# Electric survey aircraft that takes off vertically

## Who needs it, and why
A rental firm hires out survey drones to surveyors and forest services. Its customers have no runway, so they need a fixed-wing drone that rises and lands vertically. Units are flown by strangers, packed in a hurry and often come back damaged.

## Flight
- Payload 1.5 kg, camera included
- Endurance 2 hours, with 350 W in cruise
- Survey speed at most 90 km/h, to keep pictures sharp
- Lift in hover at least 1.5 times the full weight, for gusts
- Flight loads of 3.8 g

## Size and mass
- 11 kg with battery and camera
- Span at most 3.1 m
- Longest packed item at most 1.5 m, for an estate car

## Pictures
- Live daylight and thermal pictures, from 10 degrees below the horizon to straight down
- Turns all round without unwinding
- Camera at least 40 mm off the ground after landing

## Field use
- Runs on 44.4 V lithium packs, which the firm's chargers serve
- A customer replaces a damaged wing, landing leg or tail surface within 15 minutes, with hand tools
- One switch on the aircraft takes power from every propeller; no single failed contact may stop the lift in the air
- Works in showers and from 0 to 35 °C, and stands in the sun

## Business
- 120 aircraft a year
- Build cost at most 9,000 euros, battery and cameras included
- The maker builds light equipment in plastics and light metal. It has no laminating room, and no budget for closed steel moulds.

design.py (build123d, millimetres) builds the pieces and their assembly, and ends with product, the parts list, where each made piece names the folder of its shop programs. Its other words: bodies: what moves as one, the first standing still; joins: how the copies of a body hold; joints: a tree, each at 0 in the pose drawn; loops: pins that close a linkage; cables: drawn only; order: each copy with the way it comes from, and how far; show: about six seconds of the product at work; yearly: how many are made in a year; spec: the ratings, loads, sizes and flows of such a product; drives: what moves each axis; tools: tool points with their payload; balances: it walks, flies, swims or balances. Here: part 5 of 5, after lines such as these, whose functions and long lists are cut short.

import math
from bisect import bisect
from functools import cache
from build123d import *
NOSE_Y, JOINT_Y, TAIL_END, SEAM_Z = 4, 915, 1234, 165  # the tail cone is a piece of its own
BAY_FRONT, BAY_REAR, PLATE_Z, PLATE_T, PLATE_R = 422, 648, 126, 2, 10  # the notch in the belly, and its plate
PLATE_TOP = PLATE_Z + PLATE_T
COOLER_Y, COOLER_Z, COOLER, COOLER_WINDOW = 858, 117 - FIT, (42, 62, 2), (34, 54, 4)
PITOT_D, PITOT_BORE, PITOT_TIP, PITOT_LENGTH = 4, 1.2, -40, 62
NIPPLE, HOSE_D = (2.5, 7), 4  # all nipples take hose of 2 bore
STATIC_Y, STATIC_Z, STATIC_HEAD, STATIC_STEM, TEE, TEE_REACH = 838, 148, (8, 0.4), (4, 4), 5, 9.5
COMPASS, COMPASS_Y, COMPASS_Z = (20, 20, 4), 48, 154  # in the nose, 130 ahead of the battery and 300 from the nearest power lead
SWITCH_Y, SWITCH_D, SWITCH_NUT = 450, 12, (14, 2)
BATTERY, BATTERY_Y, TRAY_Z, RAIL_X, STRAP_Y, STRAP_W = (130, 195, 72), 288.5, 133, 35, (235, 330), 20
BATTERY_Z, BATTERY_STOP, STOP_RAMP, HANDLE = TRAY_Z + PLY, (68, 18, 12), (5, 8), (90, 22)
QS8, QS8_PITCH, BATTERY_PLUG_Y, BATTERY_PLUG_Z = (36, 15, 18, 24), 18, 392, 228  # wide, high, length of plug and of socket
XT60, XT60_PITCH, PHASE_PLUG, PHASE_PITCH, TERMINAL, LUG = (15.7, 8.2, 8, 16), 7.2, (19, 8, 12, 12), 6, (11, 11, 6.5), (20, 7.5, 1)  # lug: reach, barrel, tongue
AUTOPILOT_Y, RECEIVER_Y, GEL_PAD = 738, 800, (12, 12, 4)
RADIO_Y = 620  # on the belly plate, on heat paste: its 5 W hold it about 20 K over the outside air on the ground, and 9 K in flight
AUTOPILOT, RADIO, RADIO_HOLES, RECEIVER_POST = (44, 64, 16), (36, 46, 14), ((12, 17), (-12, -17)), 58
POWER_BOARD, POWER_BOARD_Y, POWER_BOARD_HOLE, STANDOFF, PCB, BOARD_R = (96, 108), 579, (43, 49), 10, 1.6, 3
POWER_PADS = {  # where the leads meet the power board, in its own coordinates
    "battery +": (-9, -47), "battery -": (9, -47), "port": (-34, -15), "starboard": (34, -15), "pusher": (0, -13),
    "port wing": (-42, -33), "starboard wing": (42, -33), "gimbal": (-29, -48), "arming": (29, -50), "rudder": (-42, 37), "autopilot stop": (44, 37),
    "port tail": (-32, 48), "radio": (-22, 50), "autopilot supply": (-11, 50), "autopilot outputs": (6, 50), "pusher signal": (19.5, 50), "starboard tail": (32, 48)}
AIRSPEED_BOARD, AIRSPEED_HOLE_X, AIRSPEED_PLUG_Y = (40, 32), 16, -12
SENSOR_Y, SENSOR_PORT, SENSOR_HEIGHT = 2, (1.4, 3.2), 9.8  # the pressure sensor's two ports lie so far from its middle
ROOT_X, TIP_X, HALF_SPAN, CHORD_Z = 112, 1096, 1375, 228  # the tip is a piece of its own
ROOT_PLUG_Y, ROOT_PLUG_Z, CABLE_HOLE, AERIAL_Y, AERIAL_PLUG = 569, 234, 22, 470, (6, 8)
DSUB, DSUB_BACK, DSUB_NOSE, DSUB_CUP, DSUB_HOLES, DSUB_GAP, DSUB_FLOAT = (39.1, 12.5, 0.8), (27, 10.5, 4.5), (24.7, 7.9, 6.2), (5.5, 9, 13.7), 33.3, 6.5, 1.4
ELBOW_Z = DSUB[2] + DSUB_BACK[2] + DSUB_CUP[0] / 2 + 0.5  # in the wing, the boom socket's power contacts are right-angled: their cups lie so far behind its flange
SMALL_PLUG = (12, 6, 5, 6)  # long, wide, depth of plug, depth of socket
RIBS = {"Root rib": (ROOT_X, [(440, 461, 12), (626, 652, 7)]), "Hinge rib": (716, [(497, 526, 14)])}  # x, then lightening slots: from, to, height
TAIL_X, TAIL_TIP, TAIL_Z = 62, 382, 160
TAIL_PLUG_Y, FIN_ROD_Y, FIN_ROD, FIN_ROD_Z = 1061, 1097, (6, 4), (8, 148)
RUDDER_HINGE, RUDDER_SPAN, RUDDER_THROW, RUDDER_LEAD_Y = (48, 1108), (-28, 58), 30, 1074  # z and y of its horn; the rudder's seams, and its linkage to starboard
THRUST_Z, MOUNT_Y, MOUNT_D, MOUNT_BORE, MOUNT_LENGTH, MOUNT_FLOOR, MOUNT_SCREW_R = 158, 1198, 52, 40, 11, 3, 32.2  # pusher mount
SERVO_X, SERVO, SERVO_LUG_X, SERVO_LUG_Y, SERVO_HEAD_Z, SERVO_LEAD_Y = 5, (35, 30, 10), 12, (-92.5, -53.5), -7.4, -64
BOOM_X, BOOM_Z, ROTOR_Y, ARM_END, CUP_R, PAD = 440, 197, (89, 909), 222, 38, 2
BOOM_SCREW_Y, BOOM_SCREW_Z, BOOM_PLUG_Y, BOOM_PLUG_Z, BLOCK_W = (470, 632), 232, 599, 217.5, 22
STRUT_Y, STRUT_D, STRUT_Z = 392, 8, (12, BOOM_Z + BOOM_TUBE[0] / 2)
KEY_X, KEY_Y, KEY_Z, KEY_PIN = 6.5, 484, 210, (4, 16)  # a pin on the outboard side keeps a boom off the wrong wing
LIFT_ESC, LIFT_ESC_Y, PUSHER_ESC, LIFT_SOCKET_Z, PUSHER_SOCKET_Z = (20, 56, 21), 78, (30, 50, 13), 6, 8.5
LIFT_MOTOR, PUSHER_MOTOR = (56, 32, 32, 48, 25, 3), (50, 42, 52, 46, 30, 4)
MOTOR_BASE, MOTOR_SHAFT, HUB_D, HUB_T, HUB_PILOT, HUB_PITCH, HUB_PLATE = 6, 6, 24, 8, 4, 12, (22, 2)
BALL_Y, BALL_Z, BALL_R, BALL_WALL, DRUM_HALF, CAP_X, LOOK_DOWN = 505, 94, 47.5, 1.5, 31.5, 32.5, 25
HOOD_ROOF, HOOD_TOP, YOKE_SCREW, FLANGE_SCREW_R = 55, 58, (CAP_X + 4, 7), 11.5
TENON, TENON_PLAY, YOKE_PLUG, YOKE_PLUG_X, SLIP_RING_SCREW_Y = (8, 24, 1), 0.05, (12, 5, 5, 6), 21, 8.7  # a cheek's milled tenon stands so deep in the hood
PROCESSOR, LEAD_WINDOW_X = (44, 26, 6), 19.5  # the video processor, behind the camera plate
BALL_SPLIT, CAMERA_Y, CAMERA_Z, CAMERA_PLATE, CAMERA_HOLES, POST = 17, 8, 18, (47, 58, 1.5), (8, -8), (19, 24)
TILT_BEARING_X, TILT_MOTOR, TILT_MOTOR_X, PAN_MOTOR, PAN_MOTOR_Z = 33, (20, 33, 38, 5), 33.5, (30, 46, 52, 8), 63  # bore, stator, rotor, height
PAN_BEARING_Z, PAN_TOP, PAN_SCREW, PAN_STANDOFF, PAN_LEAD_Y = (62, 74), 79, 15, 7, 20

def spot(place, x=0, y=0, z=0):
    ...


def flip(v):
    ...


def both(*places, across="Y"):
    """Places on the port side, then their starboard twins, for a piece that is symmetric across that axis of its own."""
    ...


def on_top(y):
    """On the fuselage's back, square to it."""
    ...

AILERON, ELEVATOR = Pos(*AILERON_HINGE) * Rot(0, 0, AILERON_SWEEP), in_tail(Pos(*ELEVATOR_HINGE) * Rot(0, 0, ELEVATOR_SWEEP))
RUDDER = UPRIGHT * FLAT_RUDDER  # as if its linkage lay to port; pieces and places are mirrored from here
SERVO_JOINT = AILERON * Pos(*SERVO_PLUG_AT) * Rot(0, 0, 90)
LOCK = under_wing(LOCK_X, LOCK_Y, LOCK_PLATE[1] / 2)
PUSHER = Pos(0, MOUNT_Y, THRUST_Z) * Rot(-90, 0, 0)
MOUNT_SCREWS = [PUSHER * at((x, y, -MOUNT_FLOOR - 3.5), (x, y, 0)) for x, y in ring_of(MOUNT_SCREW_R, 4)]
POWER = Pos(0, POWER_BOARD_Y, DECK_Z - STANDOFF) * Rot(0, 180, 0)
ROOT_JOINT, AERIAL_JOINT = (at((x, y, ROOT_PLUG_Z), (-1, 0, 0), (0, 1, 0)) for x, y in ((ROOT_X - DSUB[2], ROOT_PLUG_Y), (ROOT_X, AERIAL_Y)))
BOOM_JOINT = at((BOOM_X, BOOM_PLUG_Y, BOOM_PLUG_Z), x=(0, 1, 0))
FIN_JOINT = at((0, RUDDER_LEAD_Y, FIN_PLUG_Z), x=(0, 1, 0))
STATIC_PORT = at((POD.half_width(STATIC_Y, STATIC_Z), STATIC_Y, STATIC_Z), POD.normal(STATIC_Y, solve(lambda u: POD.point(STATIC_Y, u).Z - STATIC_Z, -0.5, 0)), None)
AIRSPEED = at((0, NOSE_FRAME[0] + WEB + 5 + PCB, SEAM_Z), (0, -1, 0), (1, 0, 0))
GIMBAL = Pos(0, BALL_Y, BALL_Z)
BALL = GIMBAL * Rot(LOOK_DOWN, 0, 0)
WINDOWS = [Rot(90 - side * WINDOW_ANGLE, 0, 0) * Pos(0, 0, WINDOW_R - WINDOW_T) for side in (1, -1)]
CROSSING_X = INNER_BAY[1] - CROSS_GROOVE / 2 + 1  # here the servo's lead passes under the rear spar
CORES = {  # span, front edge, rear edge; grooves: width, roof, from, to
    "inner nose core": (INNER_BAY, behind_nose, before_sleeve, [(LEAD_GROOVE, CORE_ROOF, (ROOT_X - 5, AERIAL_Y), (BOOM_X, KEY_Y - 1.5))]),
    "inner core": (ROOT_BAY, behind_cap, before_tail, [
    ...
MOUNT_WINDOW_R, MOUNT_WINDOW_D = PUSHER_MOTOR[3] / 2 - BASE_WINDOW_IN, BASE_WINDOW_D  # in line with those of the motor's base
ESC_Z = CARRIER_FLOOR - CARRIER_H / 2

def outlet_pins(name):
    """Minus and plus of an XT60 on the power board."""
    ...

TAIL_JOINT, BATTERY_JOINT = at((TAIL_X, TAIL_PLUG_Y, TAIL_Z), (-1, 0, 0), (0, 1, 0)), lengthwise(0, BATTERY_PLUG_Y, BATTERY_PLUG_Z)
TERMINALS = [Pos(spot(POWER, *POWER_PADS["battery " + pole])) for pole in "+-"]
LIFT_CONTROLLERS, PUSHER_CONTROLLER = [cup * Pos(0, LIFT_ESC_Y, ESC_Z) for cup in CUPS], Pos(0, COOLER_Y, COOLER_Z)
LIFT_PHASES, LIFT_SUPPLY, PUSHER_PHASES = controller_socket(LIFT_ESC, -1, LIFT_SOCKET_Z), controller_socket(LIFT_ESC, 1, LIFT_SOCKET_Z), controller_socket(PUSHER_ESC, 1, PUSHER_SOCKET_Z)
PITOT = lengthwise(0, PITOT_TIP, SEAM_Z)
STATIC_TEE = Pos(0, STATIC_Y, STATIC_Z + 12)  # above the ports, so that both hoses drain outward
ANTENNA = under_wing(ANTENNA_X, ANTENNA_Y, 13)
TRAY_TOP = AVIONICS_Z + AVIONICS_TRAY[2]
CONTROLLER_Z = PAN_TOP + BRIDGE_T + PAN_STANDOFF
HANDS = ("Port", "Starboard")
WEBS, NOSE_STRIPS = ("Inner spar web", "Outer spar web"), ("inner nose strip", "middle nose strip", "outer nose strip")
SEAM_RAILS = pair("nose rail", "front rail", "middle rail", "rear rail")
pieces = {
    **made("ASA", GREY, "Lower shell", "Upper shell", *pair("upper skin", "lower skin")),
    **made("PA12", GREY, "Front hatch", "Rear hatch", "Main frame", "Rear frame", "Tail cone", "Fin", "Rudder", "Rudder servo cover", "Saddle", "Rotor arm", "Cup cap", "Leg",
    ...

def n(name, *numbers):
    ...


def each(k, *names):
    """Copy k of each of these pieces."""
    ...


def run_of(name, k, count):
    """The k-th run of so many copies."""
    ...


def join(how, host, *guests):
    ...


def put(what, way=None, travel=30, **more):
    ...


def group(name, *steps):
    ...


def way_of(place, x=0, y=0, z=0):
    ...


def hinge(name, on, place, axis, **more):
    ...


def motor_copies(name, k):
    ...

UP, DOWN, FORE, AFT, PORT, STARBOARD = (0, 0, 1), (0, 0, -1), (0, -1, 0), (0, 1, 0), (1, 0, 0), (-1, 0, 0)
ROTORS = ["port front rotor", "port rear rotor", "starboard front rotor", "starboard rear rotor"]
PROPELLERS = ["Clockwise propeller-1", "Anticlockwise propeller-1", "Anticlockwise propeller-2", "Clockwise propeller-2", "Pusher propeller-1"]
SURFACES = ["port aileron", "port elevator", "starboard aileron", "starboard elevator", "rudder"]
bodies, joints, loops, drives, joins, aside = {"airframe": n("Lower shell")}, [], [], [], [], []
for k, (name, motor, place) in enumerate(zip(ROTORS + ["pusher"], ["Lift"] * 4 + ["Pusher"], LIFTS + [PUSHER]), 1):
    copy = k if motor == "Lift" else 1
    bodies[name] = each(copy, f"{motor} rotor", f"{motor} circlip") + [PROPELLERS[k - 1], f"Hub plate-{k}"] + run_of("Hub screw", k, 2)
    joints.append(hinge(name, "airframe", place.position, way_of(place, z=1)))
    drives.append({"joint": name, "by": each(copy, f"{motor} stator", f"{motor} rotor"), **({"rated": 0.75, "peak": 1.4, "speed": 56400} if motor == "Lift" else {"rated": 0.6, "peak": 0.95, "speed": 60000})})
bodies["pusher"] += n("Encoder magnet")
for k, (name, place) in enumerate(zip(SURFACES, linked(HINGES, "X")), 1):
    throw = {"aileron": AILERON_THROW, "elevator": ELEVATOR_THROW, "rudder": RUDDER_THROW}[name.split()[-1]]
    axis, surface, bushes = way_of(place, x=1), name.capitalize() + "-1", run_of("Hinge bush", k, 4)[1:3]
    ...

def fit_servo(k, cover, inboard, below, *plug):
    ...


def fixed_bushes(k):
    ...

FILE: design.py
# Wings, booms and tail halves. Locks, boom bushes, locating rod and tail pin are bonded with their screws in place, and plugs while mated, which takes up the tolerances between the modules.
# Hinge rods and tail plugs are held by silicone, and speed controllers by a heat-conducting one, which peels off when they are changed. Machine screws have threadlocker or a nylon patch.
for k, (hand, side) in enumerate(zip(HANDS, (Vector, flip)), 1):
    upper, lower, hard_point, tip, seat, fairing, panel = each(1, *[f"{hand} {name}" for name in ("upper skin", "lower skin", "boom block", "wing tip", "servo seat", "root fairing", "stabiliser")])
    name, ribs, spar, sleeve, saddle, leg, boom_tube = hand.lower(), each(k, *RIBS), *each(k, "Spar", "Wing sleeve", "Saddle", "Leg", "Boom tube")
    webs, strips, (top_cap, bottom_cap) = each(k, *WEBS), each(1, *[f"{hand} {strip}" for strip in NOSE_STRIPS]), each(k, "Upper spar cap", "Lower spar cap")
    cores = each(1, *[f"{hand} {core}" for core in CORES])
    root, boom, front, rear = 2 * k - 1, 2 * k, 2 * k - 1, 2 * k  # copy numbers of the connectors, and of the rotors
    out, along, swept, below = side(PORT), side(way_of(AILERON, x=1)), side(way_of(ELEVATOR, x=1)), side(way_of(ELEVATOR, z=-1))
    wing_bushes, tail_bushes, posts = fixed_bushes(root), fixed_bushes(boom), run_of("Boom post", k, 2)
    joins += join("glue", spar, *ribs, hard_point, tip, cores[1], *cores[3:]) + join("glue", sleeve, ribs[0], hard_point)
    joins += join("glue", lower, upper, *ribs, hard_point, tip, bottom_cap, *cores, *strips, *each(k, "Cove web", "Wing lock", "Antenna"))
    joins += join("glue", upper, *ribs, hard_point, tip, seat, top_cap, *cores, *strips, f"Cove web-{k}")
    joins += join("glue", top_cap, *webs, hard_point) + join("glue", bottom_cap, *webs, hard_point) + join("glue", hard_point, *webs, *run_of("Boom bush", k, 2))
    joins += join("glue", webs[0], ribs[0]) + join("glue", webs[1], ribs[1]) + join("glue", seat, f"Servo socket-{k}") + join("press", f"Servo socket-{k}", f"Servo plug-{k}")
    joins += join("glue", tip, f"Aileron hinge rod-{k}", wing_bushes[1]) + join("glue", ribs[1], wing_bushes[0]) + join("glue", ribs[0], f"Module plug-{root}", f"Aerial plug-{k}")
    joins += join("press", seat, *run_of("Servo insert", root, 2)) + join("press", panel, *run_of("Servo insert", boom, 2))
    joins += join("glue", fairing, "Upper shell-1", "Centre sleeve-1", "Locating rod-1", f"Aerial socket-{k}") + join("glue", panel, *tail_bushes, *each(k, "Elevator hinge rod", "Tail plug"))
    joins += join("glue", saddle, leg, boom_tube, *posts, *n("Rotor arm", front, rear), f"Module plug-{boom}", f"Key pin-{k}")
    joins += join("glue", boom_tube, *posts, *n("Motor carrier", front, rear), *n("Rotor arm", front, rear)) + join("glue", leg, f"Leg pad-{k}")
    joins += join("glue", f"Leg strut-{k}", boom_tube, saddle, leg)
    for cup, way in ((front, Vector(FORE)), (rear, Vector(AFT))):
        joins += join("glue", f"Motor carrier-{cup}", *each(cup, "Rotor arm", "Lift controller", "Carrier pin")) + join("glue", boom_tube, f"Carrier pin-{cup}") + join("snap", f"Rotor arm-{cup}", f"Cup cap-{cup}")
        joins += join("press", f"Lift controller-{cup}", *each(cup, "Motor plug", "Power plug"))
        aside += [group(ROTORS[cup - 1] + " controller", put(f"Lift controller-{cup}"), put(f"Motor plug-{cup}", way, 15), put(f"Power plug-{cup}", -way, 15))]
    aside += [
        group(name + " wing frame", put(spar), put(hard_point, -along, 360), put(ribs[0], -along, 20), put(ribs[1], along, 440),
              put(sleeve, -out, 360), put(webs, UP, 40), put(top_cap, UP), put(bottom_cap, DOWN), put(run_of("Boom bush", k, 2), UP, 40),
              put([f"Module plug-{root}", f"Aerial plug-{k}"], -out), put(wing_bushes[0], along, 10)),
        group(name + " servo seat", put(seat), put(run_of("Servo insert", root, 2), DOWN, 10), put(f"Servo socket-{k}", DOWN, 10)),
        group(name + " wing top", put(upper), put(f"@{name} servo seat", DOWN, 40)),
        group(name + " wing", put(lower), put(strips, UP), put(f"@{name} wing frame", UP, 50), put(f"Cove web-{k}", UP, 40), put(each(k, "Wing lock", "Antenna"), DOWN),
              put(f"Boom socket-{k}", DOWN), put(run_of("Socket screw", boom, 2), DOWN), put(cores, UP, 40), put(f"@{name} wing top", UP, 40), put(tip, along, 70), put(wing_bushes[1], -along, 10),
              put(f"@{name} aileron", AFT, 90), put(f"Aileron hinge rod-{k}", along, 680), *fit_servo(root, f"{hand} wing servo cover-1", -along, DOWN, put(f"Servo plug-{k}", DOWN))),
        group(name + " boom", put(saddle), put(boom_tube, FORE, 490), put(posts, DOWN, 45), put([f"Module plug-{boom}", f"Key pin-{k}"], UP),
              put(f"Motor carrier-{front}", FORE, 40), put(f"Motor carrier-{rear}", AFT, 40), put(n("Carrier pin", front, rear), out), put(f"Rotor arm-{front}", FORE, 250), put(f"Rotor arm-{rear}", AFT, 250),
              put(f"Leg strut-{k}", DOWN, 40), put(leg, DOWN, 190), put(f"Leg pad-{k}", DOWN),
              put(motor_copies("Lift", front), UP, 40), put(motor_copies("Lift", rear), UP, 40), put(run_of("Motor screw", k, 8), DOWN), put(n("Cup cap", front, rear), DOWN),
              *[put(f"@{ROTORS[cup - 1]} controller", UP) for cup in (front, rear)]),
        group(name + " tail", put(panel), put(run_of("Servo insert", boom, 2), below, 20), put(tail_bushes[0], swept, 10), put(tail_bushes[1], -swept, 10),
              put(f"@{name} elevator", side(way_of(ELEVATOR, y=1)), 70), put(f"Elevator hinge rod-{k}", -swept, 300), *fit_servo(boom, f"{hand} tail servo cover-1", -swept, below, put(f"Tail plug-{k}", -out)))]

# Fin and rudder
joins += join("glue", "Fin-1", "Rudder hinge rod-1", *fixed_bushes(5)) + join("press", "Fin-1", *run_of("Servo insert", 5, 2))
aside += [group("fin", put("Fin-1"), put(run_of("Servo insert", 5, 2), STARBOARD, 20), put(fixed_bushes(5)[0], UP, 10), put(fixed_bushes(5)[1], DOWN, 10),
                put("@rudder", AFT, 90), put("Rudder hinge rod-1", DOWN, 125), *fit_servo(5, "Rudder servo cover-1", Vector(DOWN), STARBOARD, put("Tail plug-3", UP)),
                put("Fin rod-1", UP, 130), put("Fin pad-1", DOWN))]

# Gimbal: two direct drives. Each bearing is pressed into its housing, and slides onto its journal. The pan encoder's ring is held by weak threadlocker, so that it comes off.
# The slip ring goes in before the yoke; its leads get their sockets under the hood, and those of each cheek are plugged in there as the yoke is lifted to its place
bodies["pan"] = (each(1, "Pan hood", "Pan shaft", "Pan spacer", "Pan rotor", "Pan circlip", "Pan encoder ring", "Slip ring rotor", "Slip ring sleeve", "Tilt stator", "Tilt encoder") + n("Pan inner ring", 1, 2)
                 + n("Flange screw", 1, 2, 3) + n("Yoke cheek", 1, 2) + n("Yoke screw", 1, 2, 3, 4) + n("Tilt outer ring", 1, 2) + n("Yoke socket", 1, 2) + n("Yoke plug", 1, 2))
bodies["tilt"] = (each(1, "Camera ball", "Ball cover", "Thermal window", "Daylight window", "Camera plate", "Thermal camera", "Daylight camera", "Inertial sensor", "Video processor", "Gap pad", "Tilt rotor", "Tilt encoder ring")
                  + n("Tilt axle", 1, 2) + n("Tilt inner ring", 1, 2) + n("Camera screw", 1, 2, 3, 4) + n("Ball screw", 1, 2, 3, 4) + n("Cable bush"))
joints += [hinge("pan", "airframe", GIMBAL.position, UP), hinge("tilt", "pan", GIMBAL.position, PORT, range=[-20 - LOOK_DOWN, 100 - LOOK_DOWN])]
drives += [{"joint": "pan", "by": each(1, "Pan stator", "Pan rotor"), "rated": 0.1, "peak": 0.2, "speed": 100},
           {"joint": "tilt", "by": each(1, "Tilt stator", "Tilt rotor"), "rated": 0.05, "peak": 0.08, "speed": 100}]
joins += join("glue", "Camera ball-1", *each(1, "Thermal window", "Daylight window", "Tilt rotor", "Tilt encoder ring"), *n("Tilt axle", 1, 2)) + join("glue", "Camera plate-1", "Inertial sensor-1", "Video processor-1")
joins += join("glue", "Video processor-1", "Gap pad-1")
joins += join("glue", "Yoke cheek-1", "Tilt stator-1") + join("glue", "Yoke cheek-2", "Tilt encoder-1") + join("glue", "Pan hood-1", "Pan rotor-1") + join("glue", "Pan base-1", "Pan stator-1")
joins += join("glue", "Pan shaft-1", "Pan encoder ring-1") + join("press", "Pan shaft-1", "Slip ring sleeve-1") + join("press", "Slip ring rotor-1", "Slip ring sleeve-1") + join("snap", "Pan shaft-1", "Pan circlip-1")
joins += join("press", "Tilt axle-2", "Cable bush-1") + join("press", "Pan base-1", "Cable bush-2")
for k in (1, 2):
    joins += join("press", f"Yoke cheek-{k}", f"Tilt outer ring-{k}") + join("press", "Pan base-1", f"Pan outer ring-{k}")
    joins += join("glue", "Pan hood-1", f"Yoke socket-{k}") + join("press", f"Yoke socket-{k}", f"Yoke plug-{k}")
BACK = way_of(BALL, y=1)
aside += [
    group("cameras", put("Camera plate-1"), put("Inertial sensor-1", -BACK), put(each(1, "Thermal camera", "Daylight camera"), -BACK), put(run_of("Camera screw", 1, 4), BACK), put("Video processor-1", BACK), put("Gap pad-1", BACK)),
    group("ball", put("Camera ball-1"), put("Thermal window-1", way_of(BALL * WINDOWS[0], z=1)), put("Daylight window-1", way_of(BALL * WINDOWS[1], z=1)),
          *[put(f"Tilt axle-{k}", path=[list(Vector(inward) * 20), list(BACK * 50)]) for k, inward in ((1, STARBOARD), (2, PORT))], put("Cable bush-1", STARBOARD),
          put("Tilt rotor-1", PORT), put("Tilt encoder ring-1", STARBOARD), put("@cameras", BACK, 80), put("Ball cover-1", BACK, 40), put(run_of("Ball screw", 1, 4), BACK, 50)),
    group("port cheek", put("Yoke cheek-1"), put(each(1, "Tilt outer ring", "Tilt inner ring"), STARBOARD), put("Tilt stator-1", STARBOARD)),
    group("starboard cheek", put("Yoke cheek-2"), put(each(2, "Tilt outer ring", "Tilt inner ring"), PORT), put("Tilt encoder-1", PORT)),
    group("yoke", put("@ball"), put("@port cheek", PORT), put("@starboard cheek", STARBOARD)),
    group("pan base", put("Pan base-1"), put(each(1, "Pan outer ring", "Pan inner ring"), DOWN), put("Pan spacer-1", UP), put(each(2, "Pan outer ring", "Pan inner ring"), UP), put("Pan stator-1", DOWN)),
    group("gimbal", put("Pan hood-1"), put("Pan shaft-1", UP), put(run_of("Flange screw", 1, 3), DOWN, 45), put("Pan rotor-1", UP), put("Slip ring sleeve-1", UP),
          put("@pan base", UP, 40), put("Pan circlip-1", UP), put("Pan encoder ring-1", UP), put("Gimbal bridge-1", UP, 50), put("Cable bush-2", UP), put(run_of("Gimbal standoff", 1, 4), UP),
          put("Gimbal controller-1", UP), put(run_of("Controller screw", 1, 4), UP), put(each(1, "Slip ring", "Slip ring rotor"), UP, 45), put(n("Slip ring screw", 1, 2), UP),
          put(n("Yoke socket", 1, 2), DOWN, 40), put("Yoke plug-1", path=[[6, 0, 0], [0, 0, -40]]), put("Yoke plug-2", path=[[-6, 0, 0], [0, 0, -40]]), put("@yoke", DOWN, 50), put(run_of("Yoke screw", 1, 4), UP)),
    group("payload", put("Belly plate-1"), put("Radio-1", UP), put(n("Radio screw", 1, 2), DOWN),
          put(run_of("Damper", 1, 4), UP), put(run_of("Damper screw", 1, 4), DOWN), put("@gimbal", UP, 120), put(run_of("Damper screw", 2, 4), UP, 50))]

# Fuselage
FRAMES, BEARERS = each(1, "Nose frame", "Main frame", "Rear frame", "Tail cone"), each(1, "Front bearer", "Rear bearer")
joins += join("glue", "Lower shell-1", "Upper shell-1", *FRAMES, *n("Tray rail", 1, 2), *BEARERS, "Cooling plate-1", "Nose bush-1", "Nose collar-1")
joins += join("glue", "Upper shell-1", *FRAMES, "Nose bush-1", "Nose collar-1") + join("glue", "Nose bush-1", "Pitot-1", "Nose collar-1") + join("glue", "Cooling plate-1", "Pusher controller-1")
joins += join("glue", "Lower shell-1", *each(1, *SEAM_RAILS)) + join("glue", "Upper shell-1", *each(1, *SEAM_RAILS))
for keel in n("Keel", 1, 2):
    joins += join("glue", keel, *FRAMES[1:3], "Deck-1", "Centre sleeve-1", "Locating rod-1")
joins += join("glue", "Lower shell-1", *n("Static port", 1, 2))
joins += join("glue", "Deck-1", *FRAMES[1:3]) + join("glue", "Battery tray-1", *FRAMES[:2], *n("Tray rail", 1, 2), *n("Battery stop", 1, 2))
joins += join("glue", "Main frame-1", "Battery socket-1") + join("press", "Battery socket-1", "Battery plug-1") + join("glue", "Nose collar-1", "Compass-1") + join("glue", "Battery-1", "Battery handle-1")
joins += join("solder", "Power board-1", *run_of("Power outlet", 1, 3), *n("Battery terminal", 1, 2)) + [[f"Power plug-{4 + k}", f"Power outlet-{k}", "press"] for k in (1, 2, 3)]
joins += join("glue", "Pusher rotor-1", "Encoder magnet-1") + join("glue", "Pusher mount-1", "Pusher encoder-1", "Phase bush-1") + join("press", "Pusher controller-1", "Motor plug-5")
joins += join("tie", "Battery-1", *n("Battery strap", 1, 2)) + join("tie", "Battery tray-1", *n("Battery strap", 1, 2))  # drawn tight through their buckles
joins += join("glue", "Avionics tray-1", *run_of("Gel pad", 1, 4)) + join("glue", "Autopilot-1", *run_of("Gel pad", 1, 4))
joins += join("glue", "Tail cone-1", *each(1, "Tail spar", "Tail pin"), *n("Tail socket", 1, 2, 3)) + join("glue", "Fin-1", "Fin rod-1", "Fin pad-1", "Tail plug-3")
joins += join("press", "Tail cone-1", "Fin insert-1")
for k in (1, 2):
    joins += join("press", FRAMES[k], *run_of("Plate insert", k, 2)) + join("press", BEARERS[k - 1], *run_of("Tray insert", k, 2))
for k, end in enumerate(("Front", "Rear"), 1):
    joins += join("glue", f"{end} coaming-1", "Upper shell-1", f"{end} gasket-1") + join("press", f"{end} coaming-1", *run_of("Hatch insert", k, 2))
    joins += [[keeper, thumb, "press"] for keeper, thumb in zip(run_of("Screw keeper", k, 2), run_of("Hatch screw", k, 2))]
    aside += [group(f"{end.lower()} coaming", put(f"{end} coaming-1"), put(run_of("Hatch insert", k, 2), UP, 15)),
              group(f"{end.lower()} hatch", put(f"{end} hatch-1"), put(run_of("Hatch screw", k, 2), UP, 15), put(run_of("Screw keeper", k, 2), DOWN, 15))]
aside += [
    group("nose frame", put("Nose frame-1"), put("Airspeed board-1", AFT), put(n("Airspeed screw", 1, 2), AFT)),
    group("nose collar", put("Nose collar-1"), put("Compass-1", UP)),
    group("upper shell", put("Upper shell-1"), put("@front coaming", DOWN, 100), put("@rear coaming", DOWN, 100),
          put("Arming switch-1", way_of(on_top(SWITCH_Y), z=1)), put("Switch nut-1", way_of(on_top(SWITCH_Y), z=-1))),
    group("probe", put("Nose bush-1"), put("Pitot-1", AFT, 60)),
    group("power board", put("Power board-1"), put(run_of("Power outlet", 1, 3), DOWN), put(n("Battery terminal", 1, 2), UP), put(n("Battery lug", 1, 2), UP), put(n("Terminal screw", 1, 2), UP)),
    group("centre frame", put("Deck-1"), put(n("Keel", 1, 2), UP), put("Main frame-1", FORE, 240), put("Rear frame-1", AFT, 40),
          put(run_of("Plate insert", 1, 4), DOWN), put("Battery socket-1", FORE, 50), put(run_of("Standoff", 1, 4), DOWN), put(run_of("Deck screw", 1, 4), UP)),
    group("battery tray", put("Battery tray-1"), put(n("Battery stop", 1, 2), UP), put(n("Tray rail", 1, 2), DOWN)),
    group("frames", put("@centre frame"), put("@battery tray", FORE, 50), put("@nose frame", FORE, 240)),
    group("tail cone", put("Tail cone-1"), put("Tail spar-1", PORT, 210), put("Tail pin-1", PORT, 180), put("Tail socket-1", PORT), put("Tail socket-2", STARBOARD),
          put("Tail socket-3", DOWN), put("Fin insert-1", DOWN, 15)),
    group("pusher pod", put("Pusher mount-1"), put(motor_copies("Pusher", 1), AFT), put(run_of("Pusher screw", 1, 4), FORE), put("Phase bush-1", FORE, 15), put("Encoder magnet-1", FORE), put("Pusher encoder-1", FORE)),
    group("avionics", put("Avionics tray-1"), put(run_of("Gel pad", 1, 4), UP), put(each(1, "Autopilot", "Satellite receiver"), UP), put("Avionics screw-1", DOWN))]
order = aside + [
    put("Lower shell-1"), put(BEARERS, UP, 70), put(run_of("Tray insert", 1, 4), UP), put("Cooling plate-1", DOWN), put("Pusher controller-1", UP, 60),
    put("@frames", UP, 70), put("@tail cone", UP, 70), put("@nose collar", UP), put(each(1, *SEAM_RAILS), UP, 100), put("@upper shell", UP, 110), put("@probe", FORE),
    *[put(f"Static port-{k}", way_of(place, z=1), 20) for k, place in enumerate(both(STATIC_PORT), 1)],
    put("Centre sleeve-1", PORT, 240), put("Locating rod-1", PORT, 320), put("Port root fairing-1", PORT, 160), put("Starboard root fairing-1", STARBOARD, 160),
    put(each(1, "Module socket", "Aerial socket"), PORT), put(each(2, "Module socket", "Aerial socket"), STARBOARD), put(run_of("Socket screw", 1, 2), PORT), put(run_of("Socket screw", 3, 2), STARBOARD),
    put("@power board", DOWN, 110), put(run_of("Board screw", 1, 4), DOWN, 90), put(n("Power plug", 5, 6, 7), DOWN, 70),
    put("@pusher pod", AFT, 70), put("Motor plug-5", path=[[0, 8, 0], [0, 0, 25], [0, -40, 0], [0, 0, 100]]), *[put(f"Mount screw-{k}", way_of(place, z=1), 20) for k, place in enumerate(MOUNT_SCREWS, 1)],
    put("@avionics", UP, 130), put(run_of("Tray screw", 1, 4), UP, 120), put("Static tee-1", UP, 70), put("@port tail", PORT, 90), put("@starboard tail", STARBOARD, 90), put(n("Tail screw", 1, 2), UP),
    put("@fin", DOWN, 130), put("Fin screw-1", DOWN),
    put("Joiner-1", PORT, 580), put("@port wing", PORT, 360), put("@starboard wing", STARBOARD, 360), put(n("Lock screw", 1, 2), way_of(LOCK, z=-1)),
    put("@port boom", DOWN, 40), put("@starboard boom", DOWN, 40), put(run_of("Boom screw", 1, 4), UP, 45), put("@payload", DOWN, 90), put(run_of("Plate screw", 1, 4), DOWN),
    put(each(1, "Battery", "Battery handle"), UP, 140), put(n("Battery strap", 1, 2), in_place="wound"), put("Battery plug-1", path=[[0, -40, 0], [0, 0, 60]]),
    put(each(1, "Front gasket", "Rear gasket"), UP, 70), put("@front hatch", UP, 70), put("@rear hatch", UP, 70),
    put(PROPELLERS[:4], UP), put(run_of("Hub plate", 1, 4), UP), put(run_of("Hub screw", 1, 8), UP), put(PROPELLERS[4], AFT), put("Hub plate-5", AFT), put(run_of("Hub screw", 5, 2), AFT)]


# ---------------------------------------------------------------- wiring
RED, RETURN, SIGNAL, PHASE, COAX = "#c0281e rubber", "black rubber", "#d8d8d4 plastic", "#2a4fa0 rubber", "#b07a4a plastic"
POLES = (("+", RED, 1), ("-", RETURN, -1))


def course(d, points, body="airframe"):
    """Corner points, rounded to a radius of more than three diameters."""
    points = [Vector(p) for p in points]
    legs = [b - a for a, b in zip(points, points[1:])]
    marks = [(points[0], legs[0])]
    for corner, before, after in zip(points[1:], legs, legs[1:]):
        back = max(3.2 * d * math.tan(math.radians(before.get_angle(after)) / 2), min(0.2 * before.length, 0.2 * after.length, 3 * d))
        marks += [(corner - before.normalized() * back, before), (corner + after.normalized() * back, after)]
    return [[body, list(point), list(way.normalized())] for point, way in marks + [(points[-1], legs[-1])]]


def lead(d, finish, *points, body="airframe", then=()):
    return {"d": d, "finish": finish, "through": course(d, points, body) + list(then)}

def on_board(name, x=0, y=0, z=0):
    """From a pad or socket of the power board."""
    return spot(POWER, *POWER_PADS[name]) + Vector(x, y, z)


def outlet_end(name, way):
    """Where the plus (1) or minus (-1) lead leaves the plug in an outlet of the power board."""
    return spot(POWER, *outlet_pins(name)[way > 0], PCB + XT60[3] + XT60[2])


def in_gimbal(*points, place=GIMBAL):
    return [spot(place, *point) for point in points]


# Rails, all from the battery (12S, 44.4 V, 22 Ah; 56 A in hover, 154 A with every motor at its peak) through its fuse, its anti-spark plug, 8 AWG and the power board's shunts:
#   through the bus switch (U6, Q1 to Q4): 44.4 V 64 A to each boom, on 12 AWG through an XT60 and the root and saddle connectors, then on 14 AWG to each rotor; 44.4 V 23 A to the pusher, on 14 AWG through an XT60
#   5 V 1.5 A from U1: autopilot, satellite receiver, compass, airspeed board, throttle gate
#   7.4 V 5 A from U2: five servos, 0.5 A each at their rated torque and three stalled at once        12 V 4 A from U3: gimbal, cameras and video processor 2.6 A, radio 0.5 A
# Lift motors (peak: 32 A from the bus, 39 A in the phases): a 60 A controller each on the motor's carrier, with a plug at each end and 14 AWG phase wires; no encoder, electric brake
# Pusher (peak: 23 A from the bus, 26 A in the phases): a 60 A controller on the cooling plate; three phase wires with a plug, and the encoder's lead, through the tail cone
# Throttles: autopilot loom, gate U5, then the wing looms and the pusher's signal lead, which also reports that it is parked
# Stop: either pole of the arming switch, each on two wires of its own, closes the bus switch softly and opens the gate. With both open for 0.4 s, all five controllers lose power and signal.
#   The stop lead tells the autopilot both poles and the bus; it gives no throttle until they have stood for 3 s, and won't take off if the poles differ.
# Servos (drivers and sensors inside): wing loom, a plug in the servo's bay and aileron lead; tail lead, tail connector and elevator or rudder lead
# Pan motor and encoder: gimbal controller, a lead through bridge and base. Tilt motor and encoder: gimbal controller, slip ring, a plug and a lead down each cheek
# Cameras and inertial sensor: leads to the video processor, which makes their 5 V, then a bundle through the starboard axle and the slip ring.
#   The ring's 18 wires: tilt phases 3, tilt encoder 5, 12 V and return 4, inertial sensor 2, Ethernet 4. Ethernet goes on to the radio, and coax from there to the wing aerials
# Airspeed: a hose from the pitot and one from the tee between the static ports, to the two ports of the airspeed board.
#   Its lead goes to the autopilot, as those of compass, receiver and radio do; all but the radio get their 5 V through it.
# Hoses and the leads of gimbal, radio, servos and controllers have slack, so that their units come away before they are unplugged.
# With its plugs pulled, the power board swings down on the battery leads and shows their two screws.
# A wing's loom is threaded through root rib and boom block with its contacts loose, which then snap into their D-subs; the cores go down over it. An elevator's or the rudder's servo comes out with its tail plug.
# Signal looms have several cores in one sleeve, and their small plugs are not drawn
SOCKET_Z, PILOT_TOP = -PCB - 2, TRAY_TOP + GEL_PAD[2] + AUTOPILOT[2] - 4
YOKE_LEAD_X, YOKE_LEAD_Z, PROCESSOR_Y = YOKE_PLUG_X + YOKE_PLUG[2], HOOD_ROOF - 3.5, CAMERA_Y + CAMERA_PLATE[2]
cables = [
    lead(HOSE_D, "clear", spot(PITOT, z=PITOT_LENGTH + NIPPLE[1]), (0, 55, SEAM_Z), (-34, 92, SEAM_Z + 4), *[spot(AIRSPEED, -SENSOR_PORT[0], SENSOR_Y - SENSOR_PORT[1], z) for z in (45, PCB)]),
    *[lead(HOSE_D, "clear", *[side(spot(STATIC_PORT, z=-STATIC_STEM[1] - NIPPLE[1] - z)) for z in (0, 9)], *[side(spot(STATIC_TEE, TEE_REACH + x)) for x in (9, 0)]) for side in (Vector, flip)],
    lead(HOSE_D, "clear", *[spot(STATIC_TEE, 0, -TEE_REACH - y) for y in (0, 9)], (36, 785, 158), (46, 650, 163), (73, 600, 168), (76, 520, 168), (64, 422, 163), (78, 385, 160), (78, 200, 160), (54, 155, 176),
         (40, 112, 172), *[spot(AIRSPEED, SENSOR_PORT[0], SENSOR_Y + SENSOR_PORT[1], z) for z in (60, PCB)]),
    lead(2.5, SIGNAL, (0, COMPASS_Y + COMPASS[1] / 2, COMPASS_Z + 2), (0, 80, COMPASS_Z + 2), (-44, 146, 160), (-77, 189, 168), (-77, 385, 168), (-62, 422, 172), (-72, 520, 180), (-72, 590, 180), (-44, 650, 172),
         (-12, AUTOPILOT_Y - 7, 172), (-12, AUTOPILOT_Y - 7, PILOT_TOP)),
    lead(2.5, SIGNAL, spot(AIRSPEED, 0, AIRSPEED_PLUG_Y, PCB), (0, 146, 153), (44, 146, 160), (77, 189, 168), (77, 385, 168), (62, 422, 172), (72, 520, 180), (72, 590, 180), (44, 650, 172), (12, AUTOPILOT_Y - 7, 172), (12, AUTOPILOT_Y - 7, PILOT_TOP)),
    lead(2, SIGNAL, spot(on_top(SWITCH_Y), z=-16), spot(on_top(SWITCH_Y), z=-27), (-18, 462, 226), (-18, 476, 196), on_board("arming", y=-20, z=SOCKET_Z), on_board("arming", z=SOCKET_Z)),
    *[lead(3.5, SIGNAL, on_board(name, z=SOCKET_Z), on_board(name, y=40, z=SOCKET_Z), (x, AUTOPILOT_Y - 21, 180), (x, AUTOPILOT_Y - 21, PILOT_TOP))
      for name, x in (("autopilot supply", 12), ("autopilot outputs", -12))],
    lead(2.5, SIGNAL, on_board("autopilot stop", z=SOCKET_Z), on_board("autopilot stop", x=-14, z=SOCKET_Z), (-44, 652, 184), (-30, AUTOPILOT_Y + 7, 180), (-12, AUTOPILOT_Y + 7, 180), (-12, AUTOPILOT_Y + 7, PILOT_TOP)),
    lead(2, RED, on_board("radio", z=SOCKET_Z), on_board("radio", y=14, z=SOCKET_Z), (28, 643, 168), (34, 590, 160), (12, 590, 160), (12, RADIO_Y - 10, 160), (12, RADIO_Y - 10, PLATE_TOP + RADIO[2])),
    lead(2.5, SIGNAL, (12, RECEIVER_Y - 20.8, TRAY_TOP + RECEIVER_POST + 5), (12, AUTOPILOT_Y + 21, TRAY_TOP + RECEIVER_POST + 5), (12, AUTOPILOT_Y + 21, PILOT_TOP)),
    lead(2.5, SIGNAL, (-12, RADIO_Y - 10, PLATE_TOP + RADIO[2]), (-12, RADIO_Y - 10, 160), (-32, RADIO_Y - 10, 160), (-28, 700, 164), (-28, AUTOPILOT_Y + 21, 168), (-12, AUTOPILOT_Y + 21, 168), (-12, AUTOPILOT_Y + 21, PILOT_TOP)),
    lead(2, SIGNAL, on_board("pusher signal", z=SOCKET_Z), on_board("pusher signal", y=16, z=SOCKET_Z), (-19, 656, 150), (-12, 688, 124), (-12, COOLER_Y - PUSHER_ESC[1] / 2, 124)),
    lead(3, SIGNAL, on_board("gimbal", z=SOCKET_Z), on_board("gimbal", y=-14, z=SOCKET_Z), (56, 500, 188), (62, 455, 184), (40, 445, 178), *in_gimbal((38, 0, CONTROLLER_Z + 3), (22, 0, CONTROLLER_Z + 3))),
    lead(2.5, SIGNAL, *in_gimbal((-22, 0, CONTROLLER_Z + 3), (-36, 0, CONTROLLER_Z + 3)), (-62, 480, 166), (-72, 520, 146), (-48, 575, 144), (-48, RADIO_Y, PLATE_TOP + 7), (-RADIO[0] / 2, RADIO_Y, PLATE_TOP + 7)),
    lead(2.5, PHASE, *in_gimbal((0, PAN_LEAD_Y, CONTROLLER_Z), (0, PAN_LEAD_Y, PAN_MOTOR_Z + PAN_MOTOR[3]))),
    lead(2.5, SIGNAL, *in_gimbal((0, 0, 91), (0, 0, 101), (0, -18.5, 101), (0, -18.5, CONTROLLER_Z + PCB + 3))),
    *[lead(d, finish, *in_gimbal((way * 1.2, 0, HOOD_TOP), (way * 1.2, 0, YOKE_LEAD_Z), (way * (YOKE_PLUG_X - YOKE_PLUG[3]), 0, YOKE_LEAD_Z)), body="pan") for d, finish, way in ((1.3, PHASE, 1), (2, SIGNAL, -1))],
    lead(1.3, PHASE, *in_gimbal((YOKE_LEAD_X, 0, YOKE_LEAD_Z), (35, 0, YOKE_LEAD_Z), (35, 0, 27.5), (40.2, 0, 20.4), (41, 0, 15.5), (38.5, 0, 12.5)), body="pan"),
    lead(1.2, SIGNAL, *in_gimbal((-YOKE_LEAD_X, 1.2, YOKE_LEAD_Z), (-35, 1.2, YOKE_LEAD_Z), (-35, 1.2, 15)), body="pan"),
    lead(1.8, SIGNAL, *in_gimbal((-YOKE_LEAD_X, -0.8, YOKE_LEAD_Z), (-35, -0.8, YOKE_LEAD_Z), (-35, -0.8, 25), (-41.3, 0, 14), (-41.3, 0, 0), (-34, 0, 0)), body="pan",
         then=course(1.8, in_gimbal((-26, 0, 0), (-LEAD_WINDOW_X, 0, 0), (-LEAD_WINDOW_X, PROCESSOR_Y, 0), place=BALL), "tilt")),
    lead(1, SIGNAL, *in_gimbal((10, CAMERA_Y - 1.5, 0), (LEAD_WINDOW_X - 1, CAMERA_Y - 3.5, 0), (LEAD_WINDOW_X, PROCESSOR_Y, 0), place=BALL), body="tilt"),
    *[lead(1.2, COAX, *in_gimbal((LEAD_WINDOW_X, PROCESSOR_Y, way * 4), (LEAD_WINDOW_X, 0, way * 4), (LEAD_WINDOW_X, 0, way * CAMERA_Z), (half, 0, way * CAMERA_Z), place=BALL), body="tilt") for way, half in ((1, 10.5), (-1, 12))],
    *[lead(3.4, PHASE, *[spot(PUSHER_CONTROLLER * PUSHER_PHASES, way * PHASE_PITCH, 0, -PHASE_PLUG[2] - out) for out in (0, 15)],
           *[(MOUNT_WINDOW_R + 1.8 * way, y, height + z) for y, height in ((1020, 143), (1125, 143), (1170, THRUST_Z), (MOUNT_Y + MOTOR_BASE + 1.5, THRUST_Z))]) for way, z in ((-1, -1), (0, 2.1), (1, -1))],
    lead(2, SIGNAL, (-12.5, COOLER_Y + PUSHER_ESC[1] / 2, 125), (-12.5, 910, 125), (-14, 1020, 143), (-14, 1125, 143), (0, 1165, THRUST_Z), spot(PUSHER, z=-MOUNT_FLOOR - PCB)),
    *[lead(1.1, finish, *[Vector(point) + Vector(1.2 * k, 0, 0) for point in run]) for run in ((on_board("rudder", z=SOCKET_Z), on_board("rudder", x=12, z=SOCKET_Z), (46, 650, 186), (32, 790, 170), (0, 920, 150), (0, 1020, 138),
                                                                              (0, RUDDER_LEAD_Y, 138), spot(FIN_JOINT, z=SMALL_PLUG[3])),
        (spot(FIN_JOINT, z=-SMALL_PLUG[2]), (0, RUDDER_LEAD_Y, 43), spot(RUDDER, -5, SERVO_LEAD_Y), spot(RUDDER, SERVO_X, SERVO_LEAD_Y)))
      for finish, k in ((RETURN, -1), (RED, 0), (SIGNAL, 1))]]
for (pole, finish, way), terminal in zip(POLES, TERMINALS):
    x, lug, plug = way * QS8_PITCH / 2, spot(terminal, 0, -LUG[0], TERMINAL[2] + LUG[1] / 2), outlet_end("pusher", way)
    cables += [
        lead(6, finish, (x, 350, BATTERY_Z + BATTERY[2]), (x, 350, BATTERY_PLUG_Z), spot(BATTERY_JOINT, x, 0, -QS8[2])),
        lead(6, finish, spot(BATTERY_JOINT, x, 0, QS8[3]), (x, 442, BATTERY_PLUG_Z), (x, 478, lug.Z), lug),
        lead(3.4, finish, plug, plug - Vector(0, 0, 13), (plug.X, 655, 156), (plug.X, 682, 126), (plug.X, COOLER_Y - PUSHER_ESC[1] / 2, 124))]
for hand, side, controllers in zip(("port", "starboard"), (Vector, flip), (LIFT_CONTROLLERS[:2], LIFT_CONTROLLERS[2:])):
    def wire(d, finish, *points):
        cables.append(lead(d, finish, *map(side, points)))

    def servo_lead(across, *points):
        for finish, k in ((RETURN, -1), (RED, 0), (SIGNAL, 1)):
            wire(1.1, finish, *[Vector(point) + Vector(across) * 1.2 * k for point in points])

    def in_boom(*points):
        return [(BOOM_X + x, y, z) for x, y, z in points]

    back, cup = DSUB[2] + DSUB_BACK[2], DSUB_CUP[2] / 2
    socket_x, plug_x = spot(ROOT_JOINT, z=DSUB_GAP + back).X, spot(ROOT_JOINT, z=-back).X
    socket_z, elbow_z = BOOM_PLUG_Z + DSUB_GAP + back, BOOM_PLUG_Z + DSUB_GAP + ELBOW_Z
    for pole, finish, way in POLES:
        plug, y = outlet_end("port", way), ROOT_PLUG_Y - way * cup
        wire(4, finish, plug, plug - Vector(0, 0, 14), plug + Vector(26, 0, -14), (plug.X + 26, y + way, 200), (plug.X + 23, y + way, ROOT_PLUG_Z), spot(ROOT_JOINT, -way * cup, 0, DSUB_GAP + DSUB_CUP[1]))
        wire(4, finish, spot(ROOT_JOINT, -way * cup, 0, -DSUB_CUP[1]), (130, y, ROOT_PLUG_Z), (190, y + 6, ROOT_PLUG_Z), (418, BOOM_PLUG_Y - way * cup - 0.5, elbow_z),
             *[spot(BOOM_JOINT, -way * cup, inboard, DSUB_GAP + ELBOW_Z) for inboard in (14, 0)])
    for way, post_y, last_y, rotor_y, controller in zip((-1, 1), BOOM_SCREW_Y, (STRUT_Y, BOOM_SCREW_Y[1]), ROTOR_Y, controllers):
        socket_height, inner_end, outer_end = BOOM_Z + ESC_Z + LIFT_SOCKET_Z, rotor_y - way * (LIFT_ESC_Y + LIFT_ESC[1] / 2), rotor_y - way * (LIFT_ESC_Y - LIFT_ESC[1] / 2)
        for pole, finish, sign in POLES:
            y, z = BOOM_PLUG_Y - sign * cup, 192 if sign == way else 196.5
            x = side(spot(controller * LIFT_SUPPLY, sign * XT60_PITCH / 2)).X - BOOM_X  # the four controllers are alike: plus goes to the square end of each one's XT60
            wire(3.4, finish, *in_boom((-1.8 * way, y, BOOM_PLUG_Z - DSUB_CUP[1]), (-1.8 * way, y, z), (-6.4 * way, post_y - way * 8, z), (-6.4 * way, last_y + way * 14, z),
                                       (x, rotor_y - way * 190, socket_height), (x, inner_end - way * XT60[2], socket_height)))
        wire(1.6, SIGNAL, *in_boom((3 * way, BOOM_PLUG_Y, BOOM_PLUG_Z - back), (3 * way, BOOM_PLUG_Y, 201), (6.4 * way, post_y - way * 12, 202), (6.4 * way, last_y + way * 14, 202), (0, rotor_y - way * 190, 202.5), (0, inner_end, 202.5)))
        for x in (-PHASE_PITCH, 0, PHASE_PITCH):
            wire(3.4, PHASE, *in_boom((x, outer_end + way * PHASE_PLUG[2], socket_height), (x, rotor_y - way * math.sqrt((LIFT_MOTOR[3] / 2) ** 2 - x * x), BOOM_Z)))
    wire(3, SIGNAL, on_board("port wing", z=SOCKET_Z), on_board("port wing", x=14, z=SOCKET_Z), (55, 560, 214), (53, ROOT_PLUG_Y, 232), (socket_x, ROOT_PLUG_Y, 232))
    wire(2, SIGNAL, (plug_x, ROOT_PLUG_Y, 236.5), (130, ROOT_PLUG_Y, 236.5), (418, BOOM_PLUG_Y, 236.3), (BOOM_X, BOOM_PLUG_Y, 236.3), (BOOM_X, BOOM_PLUG_Y, socket_z))
    servo_lead((0.7, 0.7, 0), (plug_x, ROOT_PLUG_Y, 231), (130, ROOT_PLUG_Y, 231), (190, 575, 225), (412, 596, 223), (CROSSING_X, 590, 223), (CROSSING_X, 555, 222), (CROSSING_X, 549, 231), (447, 546, 231),
               spot(AILERON, -400, SERVO_LEAD_Y, 1.7), spot(AILERON, -34, SERVO_LEAD_Y, 1.7), *[spot(SERVO_JOINT, 0, y, z) for y, z in ((16, 9.8), (0, 9.8), (0, SMALL_PLUG[3]))])
    servo_lead(AFT, *[spot(SERVO_JOINT, 0, y, z) for y, z in ((0, -SMALL_PLUG[2]), (0, -8.6), (20, -8.6))], spot(AILERON, -24, SERVO_LEAD_Y - 4), spot(AILERON, -8, SERVO_LEAD_Y - 6), spot(AILERON, SERVO_X, SERVO_LEAD_Y - 6))
    wire(2, COAX, (13, RADIO_Y - RADIO[1] / 2 - 6, PLATE_TOP + 7), (13, 582, PLATE_TOP + 7), (40, 582, 138), (56, 625, 156), (66, 600, 190), (70, 530, 200), (56, AERIAL_Y, 210), (56, AERIAL_Y, ROOT_PLUG_Z),
         spot(AERIAL_JOINT, z=AERIAL_PLUG[1]))
    wire(2, COAX, spot(AERIAL_JOINT, z=-AERIAL_PLUG[1]), (415, KEY_Y - 1, 237), (458, KEY_Y + 1, 237), spot(ANTENNA, 0, 0, 15), spot(ANTENNA, z=6))
    servo_lead(UP, on_board("port tail", z=SOCKET_Z), on_board("port tail", y=40, z=SOCKET_Z), (34, 790, 178), (24, 1000, 172), (24, TAIL_PLUG_Y, 171), (46, TAIL_PLUG_Y, TAIL_Z), (TAIL_X - SMALL_PLUG[3], TAIL_PLUG_Y, TAIL_Z))
    servo_lead(UP, (TAIL_X + SMALL_PLUG[2], TAIL_PLUG_Y, TAIL_Z), (81, TAIL_PLUG_Y, TAIL_Z), spot(ELEVATOR, SERVO_X, SERVO_LEAD_Y))

SPIN = dict(zip(ROTORS, (-1, 1, 1, -1)))
product = {
    "name": "VTOL fixed-wing survey drone", "yearly": 120, "pieces": pieces, "bodies": bodies, "joins": joins, "joints": joints, "loops": loops, "drives": drives, "order": order,
    "balances": True,  # it flies
    "tools": [{"on": "Belly plate-1", "at": [0, BALL_Y, PLATE_Z], "payload_kg": 1.5}],
    "spec": {"grams": 11000, "size": [2 * HALF_SPAN, None, None], "volts": 44.4, "watts": 350, "run_hours": 2},
    "cables": cables,
    "show": [
        {"move": {"port aileron": 20, "starboard aileron": -20, "port elevator": -25, "starboard elevator": -25, "rudder": 30}, "seconds": 0.7},
        {"move": {"port aileron": -20, "starboard aileron": 20, "port elevator": 25, "starboard elevator": 25, "rudder": -30}, "seconds": 0.8},
        {"move": {**{name: 0 for name in SURFACES}, **{name: 1080 * way for name, way in SPIN.items()}, "tilt": 65}, "seconds": 1.5, "steady": True},
        {"move": {**{name: 2160 * way for name, way in SPIN.items()}, "pusher": -720, "pan": 90, "tilt": 20}, "seconds": 1.5, "steady": True},
        {"move": {"pusher": -2160, "pan": -120, "tilt": -25, "port aileron": 10, "starboard aileron": -10, "rudder": 12}, "seconds": 1.5, "steady": True},
        {"move": {"pusher": -2880, "pan": 0, "tilt": 0, "port aileron": 0, "starboard aileron": 0, "rudder": 0}, "seconds": 1, "steady": True}],
}
